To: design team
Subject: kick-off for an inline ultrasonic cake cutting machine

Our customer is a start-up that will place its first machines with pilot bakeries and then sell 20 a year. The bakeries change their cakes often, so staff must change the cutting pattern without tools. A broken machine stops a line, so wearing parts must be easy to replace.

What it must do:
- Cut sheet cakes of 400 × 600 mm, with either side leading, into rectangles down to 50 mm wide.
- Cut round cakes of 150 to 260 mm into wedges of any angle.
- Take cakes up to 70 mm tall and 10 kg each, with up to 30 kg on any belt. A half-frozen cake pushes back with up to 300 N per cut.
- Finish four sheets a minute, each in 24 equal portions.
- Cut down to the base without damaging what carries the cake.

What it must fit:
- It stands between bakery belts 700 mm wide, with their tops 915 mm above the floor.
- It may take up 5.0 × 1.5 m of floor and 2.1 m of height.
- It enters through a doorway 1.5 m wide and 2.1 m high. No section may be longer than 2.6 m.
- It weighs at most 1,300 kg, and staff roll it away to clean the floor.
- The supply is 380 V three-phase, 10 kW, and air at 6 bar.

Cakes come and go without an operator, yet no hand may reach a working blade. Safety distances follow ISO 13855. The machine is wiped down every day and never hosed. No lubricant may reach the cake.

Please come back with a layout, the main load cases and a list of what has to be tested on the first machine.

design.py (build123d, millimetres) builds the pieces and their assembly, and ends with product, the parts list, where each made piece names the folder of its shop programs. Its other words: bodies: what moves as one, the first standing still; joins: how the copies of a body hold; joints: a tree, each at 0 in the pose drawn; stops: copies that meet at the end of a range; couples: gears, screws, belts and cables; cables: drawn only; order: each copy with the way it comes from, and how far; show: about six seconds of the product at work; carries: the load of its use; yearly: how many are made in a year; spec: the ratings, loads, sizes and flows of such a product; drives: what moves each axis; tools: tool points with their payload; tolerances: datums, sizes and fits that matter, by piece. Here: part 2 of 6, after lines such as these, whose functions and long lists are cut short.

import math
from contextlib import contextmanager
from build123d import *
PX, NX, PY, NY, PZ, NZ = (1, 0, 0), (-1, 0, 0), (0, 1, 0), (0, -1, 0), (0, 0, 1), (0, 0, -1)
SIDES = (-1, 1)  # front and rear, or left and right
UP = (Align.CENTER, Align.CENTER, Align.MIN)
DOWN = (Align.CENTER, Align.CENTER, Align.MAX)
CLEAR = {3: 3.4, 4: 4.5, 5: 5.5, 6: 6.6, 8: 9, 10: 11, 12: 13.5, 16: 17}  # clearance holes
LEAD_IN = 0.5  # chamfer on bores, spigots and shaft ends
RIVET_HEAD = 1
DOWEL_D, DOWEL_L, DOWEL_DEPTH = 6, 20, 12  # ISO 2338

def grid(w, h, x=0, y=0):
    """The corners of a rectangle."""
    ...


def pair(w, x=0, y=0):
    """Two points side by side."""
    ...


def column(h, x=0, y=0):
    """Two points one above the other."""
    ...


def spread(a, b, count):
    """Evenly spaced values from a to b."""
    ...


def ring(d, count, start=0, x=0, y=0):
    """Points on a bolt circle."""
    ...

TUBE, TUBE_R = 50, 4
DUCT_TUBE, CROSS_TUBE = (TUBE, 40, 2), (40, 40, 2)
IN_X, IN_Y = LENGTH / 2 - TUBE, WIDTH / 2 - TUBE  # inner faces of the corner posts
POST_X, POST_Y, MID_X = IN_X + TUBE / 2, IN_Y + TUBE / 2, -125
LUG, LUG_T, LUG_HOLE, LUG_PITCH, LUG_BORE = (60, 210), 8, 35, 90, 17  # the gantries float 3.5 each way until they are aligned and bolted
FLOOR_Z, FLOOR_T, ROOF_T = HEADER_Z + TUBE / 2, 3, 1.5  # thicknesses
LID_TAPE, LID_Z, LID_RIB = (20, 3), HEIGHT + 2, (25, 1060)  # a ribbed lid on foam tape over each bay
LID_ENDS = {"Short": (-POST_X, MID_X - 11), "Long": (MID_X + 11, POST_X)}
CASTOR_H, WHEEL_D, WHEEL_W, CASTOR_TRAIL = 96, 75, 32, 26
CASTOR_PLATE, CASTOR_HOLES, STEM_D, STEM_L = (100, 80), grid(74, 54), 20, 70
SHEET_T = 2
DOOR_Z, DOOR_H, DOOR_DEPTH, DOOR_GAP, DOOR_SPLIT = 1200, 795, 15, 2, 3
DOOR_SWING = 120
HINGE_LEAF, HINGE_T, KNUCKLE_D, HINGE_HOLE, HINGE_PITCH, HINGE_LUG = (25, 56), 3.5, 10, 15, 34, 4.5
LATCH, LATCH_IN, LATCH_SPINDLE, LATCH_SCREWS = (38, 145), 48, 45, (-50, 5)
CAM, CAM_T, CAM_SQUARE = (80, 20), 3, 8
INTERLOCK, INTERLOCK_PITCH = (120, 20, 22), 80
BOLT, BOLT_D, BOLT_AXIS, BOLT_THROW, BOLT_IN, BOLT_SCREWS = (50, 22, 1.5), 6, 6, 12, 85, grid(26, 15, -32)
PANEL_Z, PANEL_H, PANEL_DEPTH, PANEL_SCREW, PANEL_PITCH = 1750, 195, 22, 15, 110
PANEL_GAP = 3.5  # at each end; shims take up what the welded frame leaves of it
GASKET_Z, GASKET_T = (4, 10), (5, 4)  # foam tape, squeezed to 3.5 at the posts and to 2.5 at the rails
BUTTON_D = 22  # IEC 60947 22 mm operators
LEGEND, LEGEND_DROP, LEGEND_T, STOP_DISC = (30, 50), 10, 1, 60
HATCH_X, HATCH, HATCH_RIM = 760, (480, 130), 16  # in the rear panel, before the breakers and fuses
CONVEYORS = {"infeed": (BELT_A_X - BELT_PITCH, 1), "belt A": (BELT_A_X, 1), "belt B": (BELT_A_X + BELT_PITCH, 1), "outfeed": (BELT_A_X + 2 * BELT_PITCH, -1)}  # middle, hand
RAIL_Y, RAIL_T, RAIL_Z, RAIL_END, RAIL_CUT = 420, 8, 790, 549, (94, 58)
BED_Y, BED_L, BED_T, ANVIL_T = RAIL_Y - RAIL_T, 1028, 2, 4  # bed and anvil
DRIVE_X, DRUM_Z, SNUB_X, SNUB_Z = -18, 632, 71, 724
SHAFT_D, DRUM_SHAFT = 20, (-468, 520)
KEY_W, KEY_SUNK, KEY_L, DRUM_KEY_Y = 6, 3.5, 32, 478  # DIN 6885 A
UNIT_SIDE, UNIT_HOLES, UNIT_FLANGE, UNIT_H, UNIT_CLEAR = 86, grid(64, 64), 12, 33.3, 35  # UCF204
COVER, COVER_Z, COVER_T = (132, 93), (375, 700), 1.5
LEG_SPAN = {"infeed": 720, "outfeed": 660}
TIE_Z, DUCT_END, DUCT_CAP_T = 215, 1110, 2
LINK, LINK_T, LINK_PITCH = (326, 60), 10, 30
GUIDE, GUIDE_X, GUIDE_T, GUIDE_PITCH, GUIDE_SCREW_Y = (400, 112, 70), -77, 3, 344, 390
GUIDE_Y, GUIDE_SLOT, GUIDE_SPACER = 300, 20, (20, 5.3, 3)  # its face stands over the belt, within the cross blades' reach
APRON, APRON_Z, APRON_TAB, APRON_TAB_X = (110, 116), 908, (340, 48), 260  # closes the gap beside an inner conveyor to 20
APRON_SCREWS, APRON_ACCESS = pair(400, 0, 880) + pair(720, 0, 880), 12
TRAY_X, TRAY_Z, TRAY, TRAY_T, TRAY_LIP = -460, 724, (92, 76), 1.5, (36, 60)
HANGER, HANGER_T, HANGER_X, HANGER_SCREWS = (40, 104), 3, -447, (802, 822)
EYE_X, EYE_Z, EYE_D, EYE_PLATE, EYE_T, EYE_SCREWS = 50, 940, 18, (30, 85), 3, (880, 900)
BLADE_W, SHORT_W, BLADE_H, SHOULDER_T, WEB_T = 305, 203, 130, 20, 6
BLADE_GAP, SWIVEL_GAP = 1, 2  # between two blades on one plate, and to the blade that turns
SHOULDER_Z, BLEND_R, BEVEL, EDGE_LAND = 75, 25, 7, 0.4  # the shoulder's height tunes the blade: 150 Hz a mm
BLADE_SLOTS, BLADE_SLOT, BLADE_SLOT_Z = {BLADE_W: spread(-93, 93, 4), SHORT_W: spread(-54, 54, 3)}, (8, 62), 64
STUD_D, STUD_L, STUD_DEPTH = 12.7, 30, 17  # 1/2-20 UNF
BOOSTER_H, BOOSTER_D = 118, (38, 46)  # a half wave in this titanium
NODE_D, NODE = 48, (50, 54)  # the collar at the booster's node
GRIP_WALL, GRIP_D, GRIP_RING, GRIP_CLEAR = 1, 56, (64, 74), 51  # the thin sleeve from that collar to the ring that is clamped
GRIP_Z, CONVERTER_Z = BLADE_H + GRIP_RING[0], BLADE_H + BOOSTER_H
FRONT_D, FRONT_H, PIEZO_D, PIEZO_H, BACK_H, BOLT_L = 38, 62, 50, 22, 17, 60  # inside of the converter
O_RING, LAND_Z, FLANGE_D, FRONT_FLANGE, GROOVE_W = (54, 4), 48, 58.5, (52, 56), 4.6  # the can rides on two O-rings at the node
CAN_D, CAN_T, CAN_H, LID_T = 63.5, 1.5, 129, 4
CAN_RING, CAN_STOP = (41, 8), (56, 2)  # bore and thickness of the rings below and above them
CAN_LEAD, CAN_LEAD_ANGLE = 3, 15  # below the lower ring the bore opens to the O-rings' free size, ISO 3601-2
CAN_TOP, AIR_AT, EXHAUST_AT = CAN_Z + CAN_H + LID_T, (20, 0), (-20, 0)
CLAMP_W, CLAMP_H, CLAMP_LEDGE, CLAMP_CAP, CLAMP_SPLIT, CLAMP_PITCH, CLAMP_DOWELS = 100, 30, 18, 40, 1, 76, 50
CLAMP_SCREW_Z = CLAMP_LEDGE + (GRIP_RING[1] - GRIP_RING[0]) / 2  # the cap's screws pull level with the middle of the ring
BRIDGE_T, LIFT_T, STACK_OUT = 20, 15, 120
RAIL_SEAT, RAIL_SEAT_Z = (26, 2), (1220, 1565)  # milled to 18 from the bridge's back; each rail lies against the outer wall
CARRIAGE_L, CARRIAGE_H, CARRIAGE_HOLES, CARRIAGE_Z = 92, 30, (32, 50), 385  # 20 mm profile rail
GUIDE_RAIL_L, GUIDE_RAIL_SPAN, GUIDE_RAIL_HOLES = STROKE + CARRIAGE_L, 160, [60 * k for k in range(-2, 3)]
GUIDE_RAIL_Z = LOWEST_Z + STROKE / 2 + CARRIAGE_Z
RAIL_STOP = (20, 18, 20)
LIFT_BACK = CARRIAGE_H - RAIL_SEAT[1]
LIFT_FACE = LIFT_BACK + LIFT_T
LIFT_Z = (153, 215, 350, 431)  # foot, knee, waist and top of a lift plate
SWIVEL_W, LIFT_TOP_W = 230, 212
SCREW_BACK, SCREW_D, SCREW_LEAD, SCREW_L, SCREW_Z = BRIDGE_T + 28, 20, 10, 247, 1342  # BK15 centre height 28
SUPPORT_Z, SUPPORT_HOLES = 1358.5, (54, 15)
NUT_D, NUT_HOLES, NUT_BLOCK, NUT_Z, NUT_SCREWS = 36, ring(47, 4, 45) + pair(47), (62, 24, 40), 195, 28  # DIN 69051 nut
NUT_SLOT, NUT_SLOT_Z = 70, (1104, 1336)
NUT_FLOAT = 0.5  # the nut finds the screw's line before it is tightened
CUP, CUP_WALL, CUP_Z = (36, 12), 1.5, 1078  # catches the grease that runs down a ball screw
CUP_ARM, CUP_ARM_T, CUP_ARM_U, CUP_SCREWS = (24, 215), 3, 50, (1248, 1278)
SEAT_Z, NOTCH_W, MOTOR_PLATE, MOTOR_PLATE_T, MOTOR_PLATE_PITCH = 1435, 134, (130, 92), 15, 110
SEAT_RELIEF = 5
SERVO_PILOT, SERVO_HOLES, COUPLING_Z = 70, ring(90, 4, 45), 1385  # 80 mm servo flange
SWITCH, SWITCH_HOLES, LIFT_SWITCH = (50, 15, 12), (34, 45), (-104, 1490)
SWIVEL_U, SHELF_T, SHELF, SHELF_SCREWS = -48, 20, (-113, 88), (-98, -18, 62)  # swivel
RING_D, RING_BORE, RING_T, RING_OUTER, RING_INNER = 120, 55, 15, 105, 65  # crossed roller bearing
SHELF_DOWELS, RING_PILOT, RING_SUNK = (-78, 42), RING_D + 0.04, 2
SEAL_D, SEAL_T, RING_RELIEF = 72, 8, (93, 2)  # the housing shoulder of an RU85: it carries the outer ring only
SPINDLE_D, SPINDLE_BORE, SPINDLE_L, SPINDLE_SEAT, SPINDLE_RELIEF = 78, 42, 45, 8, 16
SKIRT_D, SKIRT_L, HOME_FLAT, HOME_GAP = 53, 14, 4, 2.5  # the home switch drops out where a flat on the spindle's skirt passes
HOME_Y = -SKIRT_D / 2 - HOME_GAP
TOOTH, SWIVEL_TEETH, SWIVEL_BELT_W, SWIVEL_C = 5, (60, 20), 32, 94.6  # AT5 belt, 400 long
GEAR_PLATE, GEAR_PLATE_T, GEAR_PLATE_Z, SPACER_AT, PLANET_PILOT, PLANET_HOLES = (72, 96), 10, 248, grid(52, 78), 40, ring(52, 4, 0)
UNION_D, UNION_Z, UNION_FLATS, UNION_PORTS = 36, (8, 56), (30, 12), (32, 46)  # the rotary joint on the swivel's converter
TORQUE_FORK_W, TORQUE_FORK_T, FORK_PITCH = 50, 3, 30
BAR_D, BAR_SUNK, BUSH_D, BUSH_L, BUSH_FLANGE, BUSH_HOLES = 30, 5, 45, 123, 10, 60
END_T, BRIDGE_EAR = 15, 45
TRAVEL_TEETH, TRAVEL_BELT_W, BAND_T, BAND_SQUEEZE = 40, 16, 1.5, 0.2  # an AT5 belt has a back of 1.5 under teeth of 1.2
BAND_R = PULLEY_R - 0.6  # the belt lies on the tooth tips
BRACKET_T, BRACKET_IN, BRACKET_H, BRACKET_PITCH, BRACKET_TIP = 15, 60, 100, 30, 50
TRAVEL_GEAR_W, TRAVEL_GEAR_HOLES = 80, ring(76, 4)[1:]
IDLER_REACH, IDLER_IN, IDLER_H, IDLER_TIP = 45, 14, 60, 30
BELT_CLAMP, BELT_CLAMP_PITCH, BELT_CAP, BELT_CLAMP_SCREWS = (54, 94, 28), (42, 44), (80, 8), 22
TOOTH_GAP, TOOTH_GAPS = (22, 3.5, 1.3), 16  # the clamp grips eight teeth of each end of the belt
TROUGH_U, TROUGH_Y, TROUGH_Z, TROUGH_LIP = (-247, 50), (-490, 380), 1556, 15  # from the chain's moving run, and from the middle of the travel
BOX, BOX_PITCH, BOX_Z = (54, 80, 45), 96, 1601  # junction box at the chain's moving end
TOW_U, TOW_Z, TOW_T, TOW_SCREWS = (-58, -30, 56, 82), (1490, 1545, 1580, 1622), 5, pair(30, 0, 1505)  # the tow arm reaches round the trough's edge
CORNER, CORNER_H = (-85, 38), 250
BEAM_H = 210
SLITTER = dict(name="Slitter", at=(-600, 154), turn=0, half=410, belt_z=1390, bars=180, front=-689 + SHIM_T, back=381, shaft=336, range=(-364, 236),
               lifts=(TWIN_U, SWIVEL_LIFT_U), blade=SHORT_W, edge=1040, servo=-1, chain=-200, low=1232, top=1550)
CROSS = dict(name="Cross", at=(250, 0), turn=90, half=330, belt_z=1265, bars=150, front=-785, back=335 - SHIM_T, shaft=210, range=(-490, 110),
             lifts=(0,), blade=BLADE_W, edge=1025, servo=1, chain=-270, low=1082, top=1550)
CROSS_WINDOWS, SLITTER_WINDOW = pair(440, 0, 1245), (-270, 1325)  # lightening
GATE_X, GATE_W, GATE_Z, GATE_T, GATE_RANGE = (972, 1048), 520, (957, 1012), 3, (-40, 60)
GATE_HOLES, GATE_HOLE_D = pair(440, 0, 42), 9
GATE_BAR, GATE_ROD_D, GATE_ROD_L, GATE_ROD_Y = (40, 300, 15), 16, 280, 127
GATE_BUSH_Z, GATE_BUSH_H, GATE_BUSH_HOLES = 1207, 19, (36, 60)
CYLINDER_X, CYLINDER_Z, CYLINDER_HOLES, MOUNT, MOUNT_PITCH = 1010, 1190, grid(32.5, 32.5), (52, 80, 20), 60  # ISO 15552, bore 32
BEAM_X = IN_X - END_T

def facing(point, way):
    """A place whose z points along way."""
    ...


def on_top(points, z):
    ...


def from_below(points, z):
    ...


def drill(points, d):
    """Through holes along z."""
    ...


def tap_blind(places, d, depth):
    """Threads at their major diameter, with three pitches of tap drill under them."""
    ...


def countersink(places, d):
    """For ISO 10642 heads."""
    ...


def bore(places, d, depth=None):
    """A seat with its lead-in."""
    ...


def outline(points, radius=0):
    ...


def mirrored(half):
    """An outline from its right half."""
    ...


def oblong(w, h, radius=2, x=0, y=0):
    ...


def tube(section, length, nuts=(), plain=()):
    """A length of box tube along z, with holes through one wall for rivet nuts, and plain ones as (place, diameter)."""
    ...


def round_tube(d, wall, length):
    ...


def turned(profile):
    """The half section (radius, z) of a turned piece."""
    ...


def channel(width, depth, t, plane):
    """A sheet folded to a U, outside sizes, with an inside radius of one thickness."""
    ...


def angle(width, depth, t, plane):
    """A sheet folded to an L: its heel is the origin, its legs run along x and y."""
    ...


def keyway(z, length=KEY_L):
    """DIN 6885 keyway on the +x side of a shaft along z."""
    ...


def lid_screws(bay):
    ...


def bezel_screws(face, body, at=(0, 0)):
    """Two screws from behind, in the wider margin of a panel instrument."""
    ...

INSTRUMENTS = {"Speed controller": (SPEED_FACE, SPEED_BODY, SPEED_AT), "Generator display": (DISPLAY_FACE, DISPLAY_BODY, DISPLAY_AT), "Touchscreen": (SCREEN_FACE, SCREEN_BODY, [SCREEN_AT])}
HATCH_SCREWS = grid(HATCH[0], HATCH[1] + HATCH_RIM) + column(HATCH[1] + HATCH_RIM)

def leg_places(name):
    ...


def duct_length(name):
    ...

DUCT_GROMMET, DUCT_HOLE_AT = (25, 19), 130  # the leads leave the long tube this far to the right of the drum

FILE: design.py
def make_stand_duct(name):
    """z = 0 is the end by the tunnel, and x points up."""
    middle, hand = CONVEYORS[name]
    drum = abs(middle + hand * DRIVE_X) - DUCT_END
    return tube(DUCT_TUBE, duct_length(name), plain=[(facing((DUCT_TUBE[0] / 2, 0, drum - hand * DUCT_HOLE_AT), PX), DUCT_GROMMET[0])])


def make_duct_cap():
    with BuildPart() as cap:
        extrude(oblong(*DUCT_TUBE[:2], TUBE_R), amount=DUCT_CAP_T)
    return cap.part


def make_link():
    """Its origin is the stand's tie; the slots take up the distance to the tunnel."""
    reach = [abs(CONVEYORS[name][0] + CONVEYORS[name][1] * leg_places(name)[1]) - POST_X for name in LEG_SPAN]
    with BuildPart() as link:
        extrude(oblong(*LINK, 4, LINK[0] / 2 - 25), amount=LINK_T)
        drill(column(LINK_PITCH), 7.5)
        with BuildSketch():
            with Locations(*column(LINK_PITCH, sum(reach) / 2)):
                SlotCenterToCenter(max(reach) - min(reach) + 8, 7.5)
        extrude(amount=LINK_T, mode=Mode.SUBTRACT)
    return link.part


def make_side_guide():
    """Its heel is the origin, and its foot points to +y."""
    with BuildPart() as guide:
        extrude(angle(GUIDE[1], GUIDE[2], GUIDE_T, Plane.YZ), amount=GUIDE[0] / 2, both=True)
        with BuildSketch():
            with Locations(*pair(GUIDE_PITCH, 0, GUIDE_SCREW_Y - GUIDE_Y)):
                SlotCenterToCenter(GUIDE_SLOT, CLEAR[5], rotation=90)
        extrude(amount=GUIDE_T, mode=Mode.SUBTRACT)
    return guide.part


def make_apron():
    """It lies on its top; two tabs meet the side rail at y = 0, and the skirt hangs beside the sill."""
    (wide, skirt), (tab_l, tab_h) = APRON, APRON_TAB
    with BuildPart() as apron:
        extrude(angle(wide - 2 * SHEET_T, skirt, SHEET_T, Plane((0, wide, 0), NY, NX)), amount=RAIL_END, both=True)
        for s in SIDES:
            extrude(angle(wide / 2, tab_h, SHEET_T, Plane.YZ.offset(s * APRON_TAB_X)), amount=tab_l / 2, both=True)
        for y, d in ((0, CLEAR[5]), (wide, APRON_ACCESS)):
            with Locations(*[facing((x, y, APRON_Z - z), PY) for x, z in APRON_SCREWS]):
                Hole(d / 2, 2 * SHEET_T)
    return apron.part


def make_crumb_tray():
    """Its heel is the origin, and its lip is at +x."""
    lip, slope = TRAY_LIP[0], math.radians(TRAY_LIP[1])
    r, floor, back = TRAY_T, TRAY[0], TRAY[1]
    with BuildPart() as tray:
        extrude(angle(floor, back, r, Plane.XZ), amount=BED_Y - HANGER_T, both=True)
        with BuildSketch(Plane((floor, 0, 0), PY, PX)) as edge:
            Rectangle(2 * (BED_Y - HANGER_T), r, align=(Align.CENTER, Align.MIN))
        revolve(edge.sketch, Axis((floor, 0, 2 * r), NY), TRAY_LIP[1])
        with BuildSketch(Plane((floor + 2 * r * math.sin(slope), 0, 2 * r * (1 - math.cos(slope))), PY, (math.cos(slope), 0, math.sin(slope)))) as rim:
            Rectangle(2 * (BED_Y - HANGER_T), r, align=(Align.CENTER, Align.MIN))
        extrude(rim.sketch, amount=lip)
    return tray.part


def make_tray_hanger():
    """Its origin is its upper screw."""
    with BuildPart() as hanger:
        extrude(oblong(*HANGER, 3, 0, 10 - HANGER[1] / 2), amount=HANGER_T)
        drill([(0, z - HANGER_SCREWS[1]) for z in HANGER_SCREWS], CLEAR[5])
    return hanger.part


def make_eye_plate():
    """Its origin is the light beam."""
    with BuildPart() as plate:
        extrude(oblong(*EYE_PLATE, 4, 0, 15 - EYE_PLATE[1] / 2), amount=EYE_T)
        drill([(0, 0)], EYE_D)  # M18 x 1
        drill([(0, z - EYE_Z) for z in EYE_SCREWS], CLEAR[5])
    return plate.part


COVER_SCREWS = column(70)


def make_servo_cover():
    """Its origin is the drum's axis on the outside of its back."""
    low, top = (z - DRUM_Z for z in COVER_Z)
    with BuildPart() as cover:
        extrude(channel(*COVER, COVER_T, Plane.XZ.offset(-top)), amount=top - low)
        drill(COVER_SCREWS, CLEAR[6])
    return cover.part


# ================================================================ Ultrasonic stack
BEVEL_Z = (WEB_T - EDGE_LAND) / 2 / math.tan(math.radians(BEVEL))
BLEND_Z = SHOULDER_Z - math.sqrt(BLEND_R**2 - (BLEND_R - (SHOULDER_T - WEB_T) / 2) ** 2)


def make_blade(width):
    """A half-wave horn for 20 kHz: x along the edge, y up from it."""
    with BuildPart() as blade:
        with BuildSketch(Plane.YZ):
            with BuildLine():
                Polyline((0, 0), (0, EDGE_LAND / 2), (BEVEL_Z, WEB_T / 2), (BLEND_Z, WEB_T / 2))
                RadiusArc((BLEND_Z, WEB_T / 2), (SHOULDER_Z, SHOULDER_T / 2), -BLEND_R)
                Polyline((SHOULDER_Z, SHOULDER_T / 2), (BLADE_H, SHOULDER_T / 2), (BLADE_H, 0), (0, 0))
            make_face()
            mirror(about=Plane.XZ)
        extrude(amount=width / 2, both=True)
        with BuildSketch():  # the slots keep the edge's amplitude even
            with Locations(*[(x, BLADE_SLOT_Z) for x in BLADE_SLOTS[width]]):
                SlotOverall(BLADE_SLOT[1], BLADE_SLOT[0], rotation=90)
        extrude(amount=SHOULDER_T, both=True, mode=Mode.SUBTRACT)
        tap_blind([facing((0, BLADE_H, 0), PY)], STUD_D, STUD_DEPTH)
    return blade.part


def booster_profile():
    low, high, node, c = BOOSTER_D[0] / 2, BOOSTER_D[1] / 2, NODE_D / 2 - 0.02, LEAD_IN
    return [(0, 0), (low - c, 0), (low, c), (low, NODE[0]), (node, NODE[0]), (node, NODE[1] - c), (node - c, NODE[1]),
            (high, NODE[1]), (high, BOOSTER_H - c), (high - c, BOOSTER_H), (0, BOOSTER_H)]


SPANNER_Z, SPANNER_HOLE = 30, (6, 5)  # holes for a hook spanner


def spanner_holes(d, z):
    with Locations(*[facing((s * d / 2, 0, z), (s, 0, 0)) for s in SIDES]):
        Hole(SPANNER_HOLE[0] / 2, SPANNER_HOLE[1])


def make_booster():
    """Gain (46 / 38) squared = 1.5."""
    with BuildPart() as booster:
        revolve(turned(booster_profile()), Axis.Z)
        tap_blind([facing((0, 0, 0), NZ), Pos(0, 0, BOOSTER_H)], STUD_D, STUD_DEPTH)
        spanner_holes(BOOSTER_D[1], BOOSTER_H - SPANNER_Z / 2)
    return booster.part


def sleeve_profile():
    inside, wall, rim, (low, top), c = NODE_D / 2, NODE_D / 2 + GRIP_WALL, GRIP_D / 2, GRIP_RING, LEAD_IN
    return [(inside, NODE[0]), (wall, NODE[0]), (wall, low), (rim - c, low), (rim, low + c), (rim, top - c), (rim - c, top), (inside, top)]


def make_booster_sleeve():
    """Welded to the booster's collar. Its thin wall gives as the node swells, so that the ring stands still in its clamp."""
    with BuildPart() as sleeve:
        revolve(turned(sleeve_profile()), Axis.Z)
    return sleeve.part


def front_mass_profile():
    r, land, flange, (low, top), c = FRONT_D / 2, O_RING[0] / 2, FLANGE_D / 2, FRONT_FLANGE, LEAD_IN
    return [(0, 0), (r - c, 0), (r, c), (r, LAND_Z), (land - c, LAND_Z), (land, LAND_Z + c), (land, low), (flange, low),
            (flange, top), (land, top), (land, FRONT_H - c), (land - c, FRONT_H), (0, FRONT_H)]


def make_front_mass():
    with BuildPart() as mass:
        revolve(turned(front_mass_profile()), Axis.Z)
        tap_blind([facing((0, 0, 0), NZ)], STUD_D, STUD_DEPTH)
        tap_blind([Pos(0, 0, FRONT_H)], 16, 26)
        spanner_holes(FRONT_D, SPANNER_Z)
    return mass.part


def make_back_mass():
    with BuildPart() as mass:
        Cylinder(PIEZO_D / 2, BACK_H, align=UP)
        chamfer(mass.edges().filter_by(GeomType.CIRCLE), LEAD_IN)
        drill([(0, 0)], CLEAR[16])
    return mass.part


def can_profile():
    """z = 0 is the underside of the lower ring, where the lead-in ends."""
    inside = CAN_D / 2 - CAN_T
    mouth = inside + CAN_LEAD * math.tan(math.radians(CAN_LEAD_ANGLE))
    return [(mouth, -CAN_LEAD), (inside, 0), (inside, CAN_H), (CAN_D / 2, CAN_H), (CAN_D / 2, -CAN_LEAD)]


def make_converter_can():
    """The O-rings go in with H1 grease, past the rounded edges of the lead-in and of the screw holes."""
    with BuildPart() as can:
        revolve(turned(can_profile()), Axis.Z)
        with Locations(facing((0, 0, CAN_RING[1] / 2), PY)):
            Hole(CLEAR[4] / 2)
    return can.part


def make_can_ring(inside, t, screwed=False):
    with BuildPart() as part:
        Cylinder(CAN_D / 2 - CAN_T - 0.15, t, align=UP)
        drill([(0, 0)], inside)
        if screwed:
            with Locations(facing((0, 0, t / 2), PY)):
                Hole(4 / 2)
    return part.part


def make_converter_lid():
    with BuildPart() as lid:
        Cylinder(CAN_D / 2, LID_T, align=UP)
        drill([(0, 0)], 12)  # M12 x 1
        drill([AIR_AT, EXHAUST_AT], 5)
    return lid.part


CLAMP_BACK = STACK_OUT - LIFT_FACE


def clamp_half(y0, y1):
    """One half of the split collar round the booster's ring; the stack's axis is z."""
    extrude(oblong(CLAMP_W, y1 - y0, 2, 0, (y0 + y1) / 2), amount=CLAMP_H)
    drill([(0, 0)], GRIP_CLEAR)
    bore([Pos(0, 0, CLAMP_H)], GRIP_D, CLAMP_H - CLAMP_LEDGE)


def make_clamp_base():
    with BuildPart() as base:
        clamp_half(CLAMP_SPLIT / 2, CLAMP_BACK)
        tap_blind([facing((x, CLAMP_BACK, CLAMP_H / 2), PY) for x, _ in pair(CLAMP_PITCH)], 8, 18)
        bore([facing((x, CLAMP_BACK, CLAMP_H / 2), PY) for x, _ in pair(CLAMP_DOWELS)], DOWEL_D, DOWEL_DEPTH)
        tap_blind([facing((x, CLAMP_SPLIT / 2, CLAMP_SCREW_Z), NY) for x, _ in pair(CLAMP_PITCH)], 6, 14)
    return base.part


def make_clamp_cap():
    with BuildPart() as cap:
        clamp_half(-CLAMP_CAP, -CLAMP_SPLIT / 2)
        with Locations(*[facing((x, -CLAMP_CAP, CLAMP_SCREW_Z), NY) for x, _ in pair(CLAMP_PITCH)]):
            Hole(CLEAR[6] / 2)
    return cap.part


# ================================================================ Lifts and swivel
def carriage_screws():
    return [p for u, z in pair(GUIDE_RAIL_SPAN, 0, CARRIAGE_Z - LIFT_Z[0]) for p in grid(*CARRIAGE_HOLES, u, z)]


NUT_BLOCK_SCREWS = pair(NUT_SCREWS, 0, NUT_Z + NUT_BLOCK[2] / 2 - LIFT_Z[0])
CLAMP_Z = GRIP_Z - CLAMP_LEDGE


def stack_places(twin):
    """Along a lift plate; twin is the width of its two blades, or 0 for the swivel's."""
    return [u for u, _ in pair(twin + BLADE_GAP)] if twin else [SWIVEL_U]


def holder_holes(twin, dowels=False):
    """For the screws, or the dowels, of the two clamps or of the shelf."""
    if twin:
        return [p for u in stack_places(twin) for p in pair(CLAMP_DOWELS if dowels else CLAMP_PITCH, u, CLAMP_Z + CLAMP_H / 2 - LIFT_Z[0])]
    return [(u, SHELF_T / 2) for u in (SHELF_DOWELS if dowels else SHELF_SCREWS)]


def make_lift_plate(twin):
    """y is the height above its lower edge, and its top face is the front."""
    _, knee, waist, top = (z - LIFT_Z[0] for z in LIFT_Z)
    w = (twin + BLADE_GAP + CLAMP_W if twin else SWIVEL_W) / 2
    with BuildPart() as plate:
        extrude(outline(mirrored([(w, 0), (w, knee), (LIFT_TOP_W / 2, waist), (LIFT_TOP_W / 2, top)]), 6), amount=LIFT_T)
        extrude(oblong(80, 130, 15, 0, 171), amount=LIFT_T, mode=Mode.SUBTRACT)  # lightening window
        drill(carriage_screws(), CLEAR[5])
        drill(NUT_BLOCK_SCREWS + holder_holes(twin), CLEAR[8])
        bore(on_top(holder_holes(twin, dowels=True), LIFT_T), DOWEL_D)
        if not twin:
            tap_blind([facing((u, top, LIFT_T / 2), PY) for u, _ in pair(FORK_PITCH, SWIVEL_U)], 5, 12)
    return plate.part


FORK_SCREWS = pair(FORK_PITCH, 0, CLAMP_BACK + LIFT_T / 2)


def make_torque_fork():  # keeps the rotary joint's housing from turning
    tip, root = -UNION_D / 2, CLAMP_BACK + LIFT_T
    with BuildPart() as fork:
        extrude(oblong(TORQUE_FORK_W, root - tip, 3, 0, (root + tip) / 2), amount=TORQUE_FORK_T)
        extrude(oblong(UNION_FLATS[0] + 0.2, 2 * (UNION_D + 2), 2, 0, tip), amount=TORQUE_FORK_T, mode=Mode.SUBTRACT)
        drill(FORK_SCREWS, CLEAR[5])
    return fork.part


def make_drip_cup():
    d, high = CUP
    with BuildPart() as cup:
        Cylinder(d / 2, high, align=UP)
        with Locations((0, 0, high)):
            Hole(d / 2 - CUP_WALL, high - CUP_WALL)
    return cup.part


def make_cup_arm():
    """The ball screw's axis is z; the leg stands against the bridge's back."""
    (w, high), heel = CUP_ARM, BRIDGE_T - SCREW_BACK
    with BuildPart() as arm:
        extrude(angle(-heel, high, CUP_ARM_T, Plane((CUP_ARM_U, heel, 0), PY, PX)), amount=w / 2, both=True)
        extrude(oblong(CUP_ARM_U + w, w, 4, CUP_ARM_U / 2), amount=CUP_ARM_T)
        with Locations(*[facing((CUP_ARM_U, heel, z - CUP_Z + CUP_ARM_T), NY) for z in CUP_SCREWS]):
            Hole(CLEAR[5] / 2)
    return arm.part


NUT_REACH = SCREW_BACK + LIFT_BACK


def make_nut_block():
    """The screw's axis is z, and the nut's flange bears on its top face, which hangs downward."""
    w, tail, h = NUT_BLOCK
    with BuildPart() as block:
        extrude(oblong(w, NUT_REACH + tail, 3, 0, (NUT_REACH - tail) / 2), amount=h)
        bore([Pos(0, 0, h)], NUT_D + NUT_FLOAT)
        tap_blind(on_top(NUT_HOLES, h), 6, 14)
        tap_blind([facing((x, NUT_REACH, h / 2), PY) for x, _ in pair(NUT_SCREWS)], 8, 18)
    return block.part


MOTOR_PLATE_SCREWS = pair(MOTOR_PLATE_PITCH, 0, BRIDGE_T / 2 - SCREW_BACK)


def make_motor_plate():
    with BuildPart() as plate:
        extrude(oblong(*MOTOR_PLATE, 4, 0, MOTOR_PLATE[1] / 2 - SCREW_BACK), amount=MOTOR_PLATE_T)
        bore([Pos(0, 0, MOTOR_PLATE_T)], SERVO_PILOT)
        drill(SERVO_HOLES, 6)
        drill(MOTOR_PLATE_SCREWS, CLEAR[8])
    return plate.part


def make_rail_stop():
    with BuildPart() as stop:
        extrude(oblong(*RAIL_STOP[:2]), amount=RAIL_STOP[2])
        drill([(0, 0)], CLEAR[6])
    return stop.part


SHELF_SWITCH = [(0, HOME_Y - along) for along in SWITCH_HOLES]


def make_swivel_shelf():
    """The swivel's axis is z, and +y points to the lift plate."""
    x0, x1 = SHELF[0] - SWIVEL_U, SHELF[1] - SWIVEL_U
    with BuildPart() as shelf:
        extrude(outline([(x0, CLAMP_BACK), (x0, -45), (-25, -82), (25, -82), (60, -52), (x1, -52), (x1, CLAMP_BACK)], 10), amount=SHELF_T)
        bore([Pos(0, 0, SHELF_T)], RING_PILOT, RING_SUNK)
        bore([Pos(0, 0, SHELF_T - RING_SUNK - RING_RELIEF[1])], SEAL_D, SEAL_T)
        with Locations((0, 0, SHELF_T - RING_SUNK)):
            Hole(RING_RELIEF[0] / 2, RING_RELIEF[1])
        drill([(0, 0)], RING_BORE + 5)
        drill(ring(RING_OUTER, 8, 22.5), 5)
        drill([(SWIVEL_C + x, y) for x, y in SPACER_AT], 6)
        tap_blind(from_below(SHELF_SWITCH, 0), 3, 8)
        tap_blind([facing((u - SWIVEL_U, CLAMP_BACK, SHELF_T / 2), PY) for u in SHELF_SCREWS], 8, 18)
        bore([facing((u - SWIVEL_U, CLAMP_BACK, SHELF_T / 2), PY) for u in SHELF_DOWELS], DOWEL_D, DOWEL_DEPTH)
    return shelf.part


SPINDLE_H = SPINDLE_SEAT + GRIP_RING[1] - GRIP_RING[0] - 0.5
SPINDLE_SCREWS, SKIRT_Z = ring(RING_INNER, 8), SKIRT_L - SPINDLE_L


def spindle_profile():
    """z = 0 lies on the bearing's inner ring."""
    r, sleeve, skirt, c = SPINDLE_D / 2 - 0.02, RING_BORE / 2 - 0.02, SKIRT_D / 2, LEAD_IN
    return [(SPINDLE_BORE / 2, -SPINDLE_L), (skirt - c, -SPINDLE_L), (skirt, c - SPINDLE_L), (skirt, SKIRT_Z + c), (sleeve, SKIRT_Z + 3), (sleeve, 0),
            (r - c, 0), (r, c), (r, SPINDLE_H - c), (r - c, SPINDLE_H),
            (GRIP_D / 2 + c, SPINDLE_H), (GRIP_D / 2 + 0.02, SPINDLE_H - c), (GRIP_D / 2 + 0.02, SPINDLE_SEAT), (GRIP_CLEAR / 2, SPINDLE_SEAT),
            (GRIP_CLEAR / 2, SPINDLE_SEAT - SPINDLE_RELIEF), (SPINDLE_BORE / 2, SPINDLE_SEAT - SPINDLE_RELIEF)]


def make_swivel_spindle():
    with BuildPart() as spindle:
        revolve(turned(spindle_profile()), Axis.Z)
        drill(SPINDLE_SCREWS, CLEAR[5])
        with Locations((0, -SKIRT_D / 2, SKIRT_Z)):
            Box(SKIRT_D, 2 * HOME_FLAT, SKIRT_L, align=DOWN, mode=Mode.SUBTRACT)
    return spindle.part


def make_gear_plate():
    with BuildPart() as plate:
        extrude(oblong(*GEAR_PLATE, 6), amount=GEAR_PLATE_T)
        bore([Pos(0, 0, GEAR_PLATE_T)], PLANET_PILOT)
        drill(PLANET_HOLES, CLEAR[5])
        drill(SPACER_AT, 8)  # oversize, to tension the belt
    return plate.part


# ================================================================ Gantries
def bar_places(g, z=0):
    return grid(2 * g["half"], g["bars"], 0, g["belt_z"] - z)


def rail_screws(u):
    return [(x, GUIDE_RAIL_Z + z) for x, _ in pair(GUIDE_RAIL_SPAN, u) for z in GUIDE_RAIL_HOLES]


def rail_stops(u):
    return grid(GUIDE_RAIL_SPAN, GUIDE_RAIL_L + RAIL_STOP[1], u, GUIDE_RAIL_Z)


def rail_seats(g):
    """The pockets for the rails, measured from the seat of the lift motors."""
    (w, _), (low, top) = RAIL_SEAT, RAIL_SEAT_Z
    return [oblong(w, top - low, 9, x, (low + top) / 2 - SEAT_Z) for u in g["lifts"] for x, _ in pair(GUIDE_RAIL_SPAN + GUIDE_RAIL[0] - w, u)]


def tow_screws(g):
    return [(g["chain"] + u, z) for u, z in TOW_SCREWS]


def switch_side(u):
    """A lift's top switch sits on the side toward the middle of the bridge."""
    return 1 if u > 0 else -1


def lift_switch_screws(u):
    return [(u + switch_side(u) * (LIFT_SWITCH[0] - along), LIFT_SWITCH[1]) for along in SWITCH_HOLES]


def belt_clamp_screws(g):
    return [p for u, z in pair(2 * g["half"], 0, g["belt_z"] - BAND_R + BELT_CLAMP[2] / 2) for p in pair(BELT_CLAMP_SCREWS, u, z)]


def make_bridge(g):
    """y is the height above the seat of the lift motors, and its top face is the front."""
    def lowered(points):
        return [(u, z - SEAT_Z) for u, z in points]

    w, ear = g["half"] + BRIDGE_EAR, g["bars"] / 2 + BRIDGE_EAR
    if g is CROSS:
        half = [(w - 150, g["low"]), (w, g["belt_z"] - ear), (w, g["belt_z"] + ear), (w - 70, g["top"])]
        windows = CROSS_WINDOWS
    else:
        half, windows = [(w, g["low"]), (w, g["belt_z"] + ear), (w - 90, g["top"])], [SLITTER_WINDOW]
    with BuildPart() as bridge:
        with BuildSketch():
            add(outline(lowered(mirrored(half)), 10))
            with Locations(*lowered(windows)):
                RectangleRounded(110, 110, 15, mode=Mode.SUBTRACT)
            for u in g["lifts"]:  # a notch for the motor and a slot for the nut block
                with Locations((u, 100)):
                    Rectangle(NOTCH_W, 200, mode=Mode.SUBTRACT)
                with Locations(*pair(NOTCH_W, u)):  # the cutter runs out here
                    Circle(SEAT_RELIEF, mode=Mode.SUBTRACT)
                with Locations((u, sum(NUT_SLOT_Z) / 2 - SEAT_Z)):
                    RectangleRounded(NUT_SLOT, NUT_SLOT_Z[1] - NUT_SLOT_Z[0], 4, mode=Mode.SUBTRACT)
            with Locations(*lowered(grid(2 * g["half"], 2 * BAND_R + BAND_T, 0, g["belt_z"]))):  # the belts pass here
                SlotOverall(TRAVEL_BELT_W + 16, 15, mode=Mode.SUBTRACT)
        extrude(amount=BRIDGE_T)
        for seat in rail_seats(g):
            extrude(Pos(0, 0, BRIDGE_T) * seat, amount=-RAIL_SEAT[1], mode=Mode.SUBTRACT)
        bore(on_top(bar_places(g, SEAT_Z), BRIDGE_T), BUSH_D)
        drill([p for u, z in bar_places(g, SEAT_Z) for p in ring(BUSH_HOLES, 4, 45, u, z)], 6)
        drill(lowered(belt_clamp_screws(g)), CLEAR[6])
        drill(lowered(tow_screws(g)), 6)
        for u in g["lifts"]:
            tap_blind(on_top(lowered(rail_screws(u)), BRIDGE_T - RAIL_SEAT[1]), 5, 12)
            tap_blind(from_below(lowered([(u + CUP_ARM_U, z) for z in CUP_SCREWS]), 0), 5, 12)
            tap_blind(on_top(lowered(lift_switch_screws(u)), BRIDGE_T), 3, 9)
            drill(lowered(rail_stops(u) + grid(*SUPPORT_HOLES, u, SUPPORT_Z)), 6)
            tap_blind([facing((x, 0, BRIDGE_T / 2), PY) for x, _ in pair(MOTOR_PLATE_PITCH, u)], 8, 18)
    return bridge.part

def make_chain_trough():
    """Its two tall ends are welded under the cabinet's floor."""
    w, long = TROUGH_U[1] - TROUGH_U[0], TROUGH_Y[1] - TROUGH_Y[0]
    with BuildPart() as trough:
        extrude(channel(w, TROUGH_LIP, SHEET_T, Plane.XZ), amount=long / 2 - 2 * SHEET_T, both=True)
        extrude(channel(long, FLOOR_Z - TROUGH_Z, SHEET_T, Plane.YZ), amount=w / 2 - 2 * SHEET_T, both=True)
        drill(grid(w - 40, long - 40), 9)  # drains
    return trough.part


def make_tow_arm():
    """Its origin is the middle of the junction box."""
    (tip, heel, throat, back), (low, knee, jaw, top) = TOW_U, (z - BOX_Z for z in TOW_Z)
    with BuildPart() as arm:
        extrude(outline([(heel, low), (back, low), (back, top), (tip, top), (tip, jaw), (throat, jaw), (throat, knee), (heel, knee)], 4), amount=TOW_T)
        drill([(u, z - BOX_Z) for u, z in TOW_SCREWS], CLEAR[6])
        drill(pair(BOX_PITCH), 5)
    return arm.part


BRACKET_U, IDLER_U = -BRACKET_IN - BRACKET_T / 2, -IDLER_IN - BRACKET_T / 2


def bar_end(u, outward, bars, idler):
    """Seats for two bars, and holes for a bracket; the top face is the inside."""
    bore(on_top(column(bars, u), END_T), BAR_D, BAR_SUNK)
    countersink(from_below(column(bars, u), 0), 12)
    countersink(from_below(column(BRACKET_PITCH, u + outward * (IDLER_U if idler else BRACKET_U)), 0), 6)


CORNER_LUG = IN_X - LUG_HOLE + SLITTER["at"][0] - SLITTER["half"]


def make_corner_plate(idler=False):
    with BuildPart() as plate:
        extrude(oblong(CORNER[1] - CORNER[0], CORNER_H, 6, sum(CORNER) / 2), amount=END_T)
        bar_end(0, 1, SLITTER["bars"], idler)
        drill(column(LUG_PITCH, CORNER_LUG), 10)
    return plate.part


def gate_bush_screws():
    return [p for u, z in pair(2 * GATE_ROD_Y, 0, GATE_BUSH_Z - CROSS["belt_z"]) for p in grid(*GATE_BUSH_HOLES, u, z)]


MOUNT_SCREWS = pair(MOUNT_PITCH, 0, CYLINDER_Z - MOUNT[2] / 2 - CROSS["belt_z"])


def make_end_beam(gate=False):
    with BuildPart() as beam:
        extrude(oblong(2 * IN_Y - 10, BEAM_H, 4), amount=END_T)
        for s in SIDES:
            bar_end(s * CROSS["half"], s, CROSS["bars"], gate)
        drill(grid(2 * (IN_Y - LUG_HOLE), LUG_PITCH), 10)
        if gate:
            countersink(from_below(gate_bush_screws(), 0), 5)
            countersink(from_below(MOUNT_SCREWS, 0), 8)
    return beam.part


def bracket_switch_screws():
    """On the bracket's upper edge: the switch's tip stands 2 short of the bridge at its home."""
    return [-(CROSS["shaft"] - CROSS["range"][1] - BRIDGE_T) + 2 + along for along in SWITCH_HOLES]


def make_shaft_bracket(g):
    """The cross shaft is z, and +x points to the end plate."""
    reach = g["back"] - g["shaft"]
    with BuildPart() as bracket:
        extrude(oblong(reach + BRACKET_TIP, BRACKET_H, 3, (reach - BRACKET_TIP) / 2), amount=BRACKET_T)
        drill([(0, 0)], UNIT_CLEAR)
        drill(UNIT_HOLES, 10)
        drill(TRAVEL_GEAR_HOLES, 6)
        tap_blind([facing((reach, y, BRACKET_T / 2), PX) for _, y in column(BRACKET_PITCH)], 6, 14)
        tap_blind([facing((x, BRACKET_H / 2, BRACKET_T / 2), PY) for x in bracket_switch_screws()], 3, 8)
    return bracket.part


def make_idler_bracket():
    """The idler is z, and +x points to the end plate; the slot tensions the belt."""
    with BuildPart() as bracket:
        extrude(oblong(IDLER_REACH + IDLER_TIP, IDLER_H, 3, (IDLER_REACH - IDLER_TIP) / 2), amount=BRACKET_T)
        with BuildSketch():
            SlotCenterToCenter(16, CLEAR[10])
        extrude(amount=BRACKET_T, mode=Mode.SUBTRACT)
        tap_blind([facing((IDLER_REACH, y, BRACKET_T / 2), PX) for _, y in column(BRACKET_PITCH)], 6, 14)
    return bracket.part


PULLEY_FACE, PULLEY_FLANGE, PULLEY_HUB, PULLEY_KEY = 18, 1.5, 10, 20


def travel_gear_u(g):
    return g["servo"] * (g["half"] - BRACKET_IN - BRACKET_T - TRAVEL_GEAR_W / 2)


def cross_shaft_keys(g):
    """Where the keys lie along the shaft, from its middle, and their lengths."""
    return [(-g["half"] + 5, PULLEY_KEY), (g["half"] - 5, PULLEY_KEY), (travel_gear_u(g), KEY_L)]


def cross_shaft_length(g):
    return 2 * (g["half"] + 12)


def make_cross_shaft(g):
    with BuildPart() as shaft:
        Cylinder(SHAFT_D / 2, cross_shaft_length(g))
        chamfer(shaft.edges().filter_by(GeomType.CIRCLE), 1)
        for z, length in cross_shaft_keys(g):
            keyway(z, length)
    return shaft.part


BELT_CAP_Y = BELT_CLAMP[1] - BELT_CAP[0] / 2


def make_belt_clamp():
    """It stands on the teeth of the belt's lower run, with the bridge at y = 0."""
    w, reach, h = BELT_CLAMP
    with BuildPart() as block:
        extrude(oblong(w, reach, 2, 0, reach / 2), amount=h)
        with BuildSketch():
            with Locations((0, BELT_CAP_Y)), GridLocations(1, TOOTH, 1, TOOTH_GAPS):
                SlotOverall(*TOOTH_GAP[:2])
        extrude(amount=TOOTH_GAP[2], mode=Mode.SUBTRACT)
        drill(grid(*BELT_CLAMP_PITCH, 0, BELT_CAP_Y), 5)
        tap_blind([facing((x, 0, h / 2), NY) for x, _ in pair(BELT_CLAMP_SCREWS)], 6, 14)
    return block.part


def make_belt_cap():
    with BuildPart() as cap:
        extrude(oblong(BELT_CLAMP[0], BELT_CAP[0]), amount=BELT_CAP[1])
        with Locations((0, 0, BELT_CAP[1])):  # this groove squeezes the belt's back
            Box(TRAVEL_BELT_W + 1, BELT_CAP[0], BAND_T - BAND_SQUEEZE, align=DOWN, mode=Mode.SUBTRACT)
        drill(grid(*BELT_CLAMP_PITCH), CLEAR[5])
    return cap.part


# ================================================================ Stop gate
GATE_ROD_X = BEAM_X - GATE_BUSH_H
GATE_BAR_X = (GATE_ROD_X + CYLINDER_X) / 2


def make_gate():
    """Its heel is the origin, and its face hangs along z."""
    with BuildPart() as gate:
        extrude(angle(GATE_X[1] - GATE_X[0], GATE_Z[1] - GATE_Z[0], GATE_T, Plane.XZ), amount=GATE_W / 2, both=True)
        drill(column(2 * GATE_ROD_Y, GATE_ROD_X - GATE_X[0]), CLEAR[8])
        with Locations(*[facing((0, y, z), NX) for y, z in GATE_HOLES]):
            Hole(GATE_HOLE_D / 2)
    return gate.part


def make_gate_bar():
    with BuildPart() as bar:
        extrude(oblong(*GATE_BAR[:2], 3), amount=GATE_BAR[2])
        drill(column(2 * GATE_ROD_Y, GATE_ROD_X - GATE_BAR_X), CLEAR[8])
        drill([(CYLINDER_X - GATE_BAR_X, 0)], 10)
    return bar.part


def make_cylinder_mount():
    reach = BEAM_X - CYLINDER_X
    with BuildPart() as mount:
        extrude(oblong(*MOUNT[:2], 3, reach - MOUNT[0] / 2), amount=MOUNT[2])
        bore([Pos(0, 0, MOUNT[2])], 30.2)
        drill(CYLINDER_HOLES, CLEAR[6])
        tap_blind([facing((reach, y, MOUNT[2] / 2), PX) for _, y in column(MOUNT_PITCH)], 8, 18)
    return mount.part


# ================================================================ Bought: fasteners
CAP, BUTTON, SUNK, HEX, GRUB = "ISO4762", "ISO7380", "ISO10642", "ISO4017", "ISO4026"
SCREW_NAMES = {CAP: "Cap screw", BUTTON: "Button screw", SUNK: "Countersunk screw", HEX: "Hexagon bolt", GRUB: "Set screw"}
CAP_HEADS = {3: (5.5, 2.5), 4: (7, 3), 5: (8.5, 4), 6: (10, 5), 8: (13, 6), 10: (16, 8), 16: (24, 14)}  # diameter, key
BUTTON_HEADS = {4: (7.6, 2.2, 2.5), 5: (9.5, 2.75, 3), 6: (10.5, 3.3, 4)}  # diameter, height, key
HEX_HEADS = {5: (8, 3.5), 6: (10, 4), 8: (13, 5.3), 10: (16, 6.4)}  # across flats, height
SUNK_KEYS = {5: 3, 6: 4, 8: 5, 12: 8}
WASHERS = {5: (10, 5.3, 1), 6: (12, 6.4, 1.6), 8: (16, 8.4, 1.6), 10: (20, 10.5, 2)}  # ISO 7089
LARGE_WASHERS = {6: (17, 6.4, 3), 10: (28, 10.5, 4)}  # DIN 6340: thick enough to bridge an oversize hole
RIVET_NECK = 5


def hexagon(af, z=0):
    with BuildSketch(Plane.XY.offset(z)) as shape:
        RegularPolygon(af / 2, 6, major_radius=False)
    return shape.sketch


def rod(d, z0, z1, at=(0, 0), mode=Mode.ADD):
    with Locations((*at, z0)):
        Cylinder(d / 2, z1 - z0, align=UP, mode=mode)


def slab(w, h, z0, z1, radius=0, at=(0, 0), mode=Mode.ADD):
    extrude(Pos(0, 0, z0) * oblong(w, h, radius, *at), amount=z1 - z0, mode=mode)


def holes(points, d, z0, z1):
    for at in points:
        rod(d, z0, z1, at, Mode.SUBTRACT)


def socket(place, d):
    """A keyed round socket for a cable of that diameter; the place's z points out."""
    with Locations(place):
        Cylinder(d / 2 + 3, 12, align=UP)
        with Locations((0, d / 2 + 3)):
            Box(2, 2, 12, align=UP)
        Cylinder(d / 2 + 0.1, 12, align=UP, mode=Mode.SUBTRACT)


def make_screw(standard, d, length):
    with BuildPart() as screw:
        rod(d, -length, 0)
        if standard == CAP:
            rod(CAP_HEADS[d][0], 0, d)
            extrude(hexagon(CAP_HEADS[d][1], d), amount=-d / 2, mode=Mode.SUBTRACT)
        elif standard == BUTTON:
            across, high, key = BUTTON_HEADS[d]
            with BuildSketch(Plane.XZ):
                with BuildLine():
                    Polyline((0.7 * key, high), (0, high), (0, 0), (across / 2, 0))
                    RadiusArc((across / 2, 0), (0.7 * key, high), -0.6 * across)
                make_face()
            revolve(axis=Axis.Z)
            extrude(hexagon(key, high), amount=-0.6 * high, mode=Mode.SUBTRACT)
        elif standard == SUNK:
            Cone(d / 2, 1.12 * d, 0.62 * d, align=DOWN)
            extrude(hexagon(SUNK_KEYS[d]), amount=-0.4 * d, mode=Mode.SUBTRACT)
        elif standard == HEX:
            extrude(hexagon(HEX_HEADS[d][0]), amount=HEX_HEADS[d][1])
        else:
            extrude(hexagon(d / 2), amount=-d / 2, mode=Mode.SUBTRACT)
    return screw.part


def make_nut(d, af, high):
    with BuildPart() as nut:
        extrude(hexagon(af), amount=high)
        drill([(0, 0)], d)
    return nut.part


def make_rivet_nut(d, hole, long, flat):
    """With a closed end."""
    with BuildPart() as nut:
        rod(hole, -long, 0)
        rod(hole + 3, 0, RIVET_HEAD) if flat else Cone(hole / 2, hole / 2 + RIVET_HEAD, RIVET_HEAD, align=DOWN)
        holes([(0, 0)], d, 1 - long, 0)
        holes([(0, 0)], d + 0.6, -RIVET_NECK, RIVET_HEAD)
    return nut.part


def make_clinch_stud():
    with BuildPart() as stud:
        rod(5, 0, 12)
    return stud.part


TERMINAL = (20, 3)  # where the wire leaves


def make_ring_terminal():
    reach, high = TERMINAL
    with BuildPart() as terminal:
        rod(10, 0, 1)
        slab(reach, 4, 0, 1, 0, (reach / 2, 0))
        with Locations(facing((reach, 0, high), NX)):
            Cylinder(2.75, reach / 2, align=UP)
        drill([(0, 0)], 5.3)
    return terminal.part


def make_sleeve(d, inside, length):
    return round_tube(d, (d - inside) / 2, length)


def make_stud(d, length):
    with BuildPart() as stud:
        rod(d, -length, 0)
    return stud.part


def make_dowel():
    with BuildPart() as dowel:
        rod(DOWEL_D, 0, DOWEL_L)
        chamfer(dowel.edges().filter_by(GeomType.CIRCLE), DOWEL_D / 10)
    return dowel.part


def make_o_ring(inside, cord):
    with BuildPart() as part:
        Torus((inside + cord) / 2, cord / 2)
    return part.part


def make_key(length):
    """It lies on the +x side of a shaft along z."""
    with BuildPart() as key:
        with BuildSketch(Plane((SHAFT_D / 2 - KEY_SUNK, 0, 0), PZ, PX)):
            SlotOverall(length, KEY_W)
        extrude(amount=KEY_W)
    return key.part


def keyed_bore(z0, z1):
    holes([(0, 0)], SHAFT_D + 0.02, z0, z1)
    slab(KEY_W, KEY_W + 0.02, z0, z1, 0, (SHAFT_D / 2 - 0.2, 0), Mode.SUBTRACT)


# ================================================================ Bought: castors, door fittings and controls
CASTOR_TOP_T, FORK_W, FORK_T, CASTOR_AXLE = 4, 40, 3, 10


def make_castor_fork():
    """It stands on z = 0; the wheel and the brake pedal trail toward +x."""
    crown = WHEEL_D + 5
    with BuildPart() as fork:
        slab(*CASTOR_PLATE, CASTOR_H - CASTOR_TOP_T, CASTOR_H, 8)
        drill(CASTOR_HOLES, CLEAR[8])
        rod(58, crown, CASTOR_H - CASTOR_TOP_T)
        cheek = outline([(-26, crown + 3), (CASTOR_TRAIL - 12, 24), (CASTOR_TRAIL + 16, 26), (CASTOR_TRAIL + 22, crown + 3)], 2)
        for y in (FORK_W / 2, FORK_T - FORK_W / 2):
            extrude(Plane.XZ.offset(-y) * cheek, amount=FORK_T)
        pedal = outline([(20, crown), (56, crown - 3), (72, 60), (92, 54), (93, 58), (75, 64), (59, crown + 2), (20, crown + 5)])
        extrude(Plane.XZ * pedal, amount=FORK_W / 2 - FORK_T, both=True)
        with Locations(facing((CASTOR_TRAIL, 0, WHEEL_D / 2), PY)):
            Cylinder(CASTOR_AXLE / 2, FORK_W + 8)
    return fork.part


def make_castor_wheel():
    with BuildPart() as wheel:
        with Locations(facing((CASTOR_TRAIL, 0, WHEEL_D / 2), PY)):
            Cylinder(WHEEL_D / 2, WHEEL_W)
            fillet(wheel.edges().filter_by(GeomType.CIRCLE), 5)
            Hole(CASTOR_AXLE / 2 + 0.02)
    return wheel.part


def make_hinge_leaf(door):
    """The pin lies along y; the door's leaf points to +x and has the middle knuckle."""
    w, h = HINGE_LEAF
    s, r = (1 if door else -1), KNUCKLE_D / 2
    knuckles = [(0, h / 3 - 0.1)] if door else [(-h / 3, h / 3), (h / 3, h / 3)]
    with BuildPart() as leaf:
        slab(w - r - 0.3, h, 0, HINGE_T, 3, (s * (w + r + 0.3) / 2, 0))
        for y, length in knuckles:
            slab(2 * r, length, 0, HINGE_T, 0, (s * r, y))
            with Locations(facing((0, y, r), PY)):
                Cylinder(r, length)
        for _, y in column(h - HINGE_LUG):  # the open door stops on two lugs, which pass the other leaf's notches
            if door:
                slab(22.4, HINGE_LUG + 0.4, 0, HINGE_T, 0, (0, y), Mode.SUBTRACT)
            else:
                lug = Plane.XZ.offset(-y) * Pos(0, r) * Rot(0, 0, DOOR_SWING) * outline([(0, -2), (5.5, -r), (9.5, -r), (9.5, 0), (3, 4)])
                extrude(lug, amount=HINGE_LUG / 2, both=True)
        with Locations(facing((0, 0, r), PY)):
            Cylinder(2.53, h, mode=Mode.SUBTRACT) if door else Cylinder(2.5, h)
        countersink(on_top(column(HINGE_PITCH, s * HINGE_HOLE), HINGE_T), 5)
    return leaf.part


BEZEL_T, LATCH_SHAFT, CAM_Z = 8, 14, DOOR_DEPTH + 0.2


def make_latch_plate():
    with BuildPart() as plate:
        with BuildSketch():
            SlotOverall(LATCH[1], LATCH[0], rotation=90)
        extrude(amount=BEZEL_T)
        fillet(plate.edges().group_by(Axis.Z)[-1], 3)
        rod(18, BEZEL_T, BEZEL_T + 3, (0, LATCH[0] / 2 - LATCH[1] / 2))  # the lock
        rod(19.6, 0.1 - CAM_Z, 0, (0, LATCH_SPINDLE))
        drill([(0, LATCH_SPINDLE)], LATCH_SHAFT + 0.06)
        holes([(0, y) for y in LATCH_SCREWS], 4, 0, BEZEL_T - 1)
    return plate.part


def make_latch_handle():
    with BuildPart() as handle:
        slab(20, 94, BEZEL_T + 0.1, BEZEL_T + 6, 9, (0, LATCH_SPINDLE - 37))
        rod(LATCH_SHAFT, -CAM_Z, BEZEL_T + 1, (0, LATCH_SPINDLE))
        slab(CAM_SQUARE, CAM_SQUARE, 0.2 - CAM_Z - CAM_T, -CAM_Z, 0, (0, LATCH_SPINDLE))
        holes([(0, LATCH_SPINDLE)], 5, -CAM_Z - CAM_T, -5)
    return handle.part


BOLT_KNOB, BOLT_STRAP = 5, 10


def make_bolt_body():
    """The bolt slides along x, and its knob stops on the two straps."""
    long, wide, t = BOLT
    with BuildPart() as body:
        slab(long, wide, 0, t, 2, (-long / 2, 0))
        for x in (0, -BOLT_STRAP - BOLT_KNOB - BOLT_THROW):
            slab(BOLT_STRAP, 9, t, 2 * BOLT_AXIS - t, 0, (x - BOLT_STRAP / 2, 0))
        with Locations(facing((0, 0, BOLT_AXIS), PX)):
            Hole(BOLT_D / 2 + 0.03)
        drill(BOLT_SCREWS, CLEAR[3])
    return body.part


def make_slide_bolt():
    knob = (-BOLT_STRAP - BOLT_KNOB / 2, 0)
    with BuildPart() as bolt:
        with Locations(facing((BOLT_THROW - BOLT[0], 0, BOLT_AXIS), PX)):
            Cylinder(BOLT_D / 2, BOLT[0] + SHEET_T, align=UP)
        chamfer(bolt.edges().filter_by(GeomType.CIRCLE), 1)
        rod(BOLT_KNOB, BOLT_AXIS, 2 * BOLT_AXIS, knob)
        rod(9, 2 * BOLT_AXIS, 2 * BOLT_AXIS + 6, knob)
    return bolt.part


def make_panel_gasket(opening):
    """Drawn at its free thickness."""
    length = opening - 2 * PANEL_GAP
    with BuildPart() as gasket:
        slab(length + 2 * GASKET_T[0], PANEL_H + 2 * GASKET_T[1], *GASKET_Z)
        slab(length, PANEL_H, *GASKET_Z, mode=Mode.SUBTRACT)
    return gasket.part


def make_lid_gasket(bay):
    """Drawn at its free thickness, under the lid."""
    (w, t), (x0, x1) = LID_TAPE, LID_ENDS[bay]
    with BuildPart() as gasket:
        for grow, mode in ((w, Mode.ADD), (-w, Mode.SUBTRACT)):
            slab(x1 - x0 + grow, 2 * POST_Y + grow, -t, 0, 0, ((x0 + x1) / 2, 0), mode)
        drill(lid_screws(bay), CLEAR[5])
    return gasket.part


HATCH_T, FLAP_T = 12, 8
FLAP_PIN = (0, HATCH[1] / 2 + HATCH_RIM / 2, HATCH_T + FLAP_T / 2)


def make_hatch_frame():
    w, h = HATCH
    with BuildPart() as part:
        slab(w + 2 * HATCH_RIM, h + 2 * HATCH_RIM, 0, HATCH_T, 4)
        slab(w, h, 0, HATCH_T, 2, mode=Mode.SUBTRACT)
        holes(HATCH_SCREWS, 4, 0, HATCH_T - 4)
        for at in pair(w + HATCH_RIM, 0, FLAP_PIN[1]):
            slab(FLAP_T, FLAP_T, HATCH_T, HATCH_T + FLAP_T, 0, at)
        with Locations(facing(FLAP_PIN, PX)):
            Cylinder(1.5, w + HATCH_RIM)
    return part.part


def make_hatch_flap():
    w = HATCH[0] + HATCH_RIM - FLAP_T - 0.2
    with BuildPart() as flap:
        slab(w, 2 * FLAP_PIN[1], HATCH_T, HATCH_T + FLAP_T / 2)
        slab(60, 3, HATCH_T, HATCH_T + 2 * FLAP_T, 0, (0, 1.5 - FLAP_PIN[1]))  # the grip
        with Locations(facing(FLAP_PIN, PX)):
            Cylinder(FLAP_T / 2, w)
            Hole(1.53)
    return flap.part


def make_interlock():
    with BuildPart() as lock:
        slab(*INTERLOCK[:2], 0, INTERLOCK[2], 2)
        drill(pair(INTERLOCK_PITCH), CLEAR[4])
    return lock.part


def glass(name):
    """Width, height and place of an instrument's screen."""
    (w, h), _, _ = INSTRUMENTS[name]
    return (w - 20, h / 4, (0, h / 4)) if w < h else (0.72 * w, 0.64 * h, (0, 0))


def make_instrument(name):
    face, body, _ = INSTRUMENTS[name]
    w, h, at = glass(name)
    with BuildPart() as case:
        slab(*face, 0, BEZEL_T, 4)
        chamfer(case.edges().group_by(Axis.Z)[-1], 2)
        slab(*body[:2], -body[2], 0, 2)
        slab(w, h, BEZEL_T - 1.5, BEZEL_T, 0, at, Mode.SUBTRACT)
        holes(bezel_screws(face, body), 4, 0, BEZEL_T - 2)
        if face[0] < face[1]:
            for key in grid(20, 16, 0, -20):  # faster, slower, run and stop
                slab(14, 10, BEZEL_T, BEZEL_T + 1.5, 2, key)
        elif name == "Generator display":
            for y in spread(-12, 12, 3):  # pilot lamps
                rod(3, BEZEL_T, BEZEL_T + 0.5, ((w + face[0]) / 4, y))
    return case.part


def make_glass(name):
    w, h, at = glass(name)
    with BuildPart() as screen:
        slab(w, h, BEZEL_T - 1.5, BEZEL_T - 0.5, 0, at)
    return screen.part


BARREL_L, CONTACTS = 14, (30, 40, 47)


def mushroom(z):
    rod(18, z, z + 9)
    revolve(turned([(0, z + 9), (20, z + 9), (20, z + 21), (17, z + 25), (0, z + 26)]), Axis.Z)


def make_button(big):
    with BuildPart() as button:
        rod(BUTTON_D, -BARREL_L, 0)
        rod(29.5, 0, 11)
        chamfer(button.edges().group_by(Axis.Z)[-1], 1.5)
        mushroom(11) if big else rod(22.5, 11, 15)
    return button.part


def make_legend_plate(disc=False):
    with BuildPart() as plate:
        slab(*LEGEND, 0, LEGEND_T, 3, (0, -LEGEND_DROP))
        if disc:
            rod(STOP_DISC, 0, LEGEND_T)
        slab(LEGEND[0], 16, LEGEND_T, LEGEND_T + 1.5, 3, (0, 8 - LEGEND[1] / 2 - LEGEND_DROP))
        drill([(0, 0)], BUTTON_D + 0.3)
    return plate.part
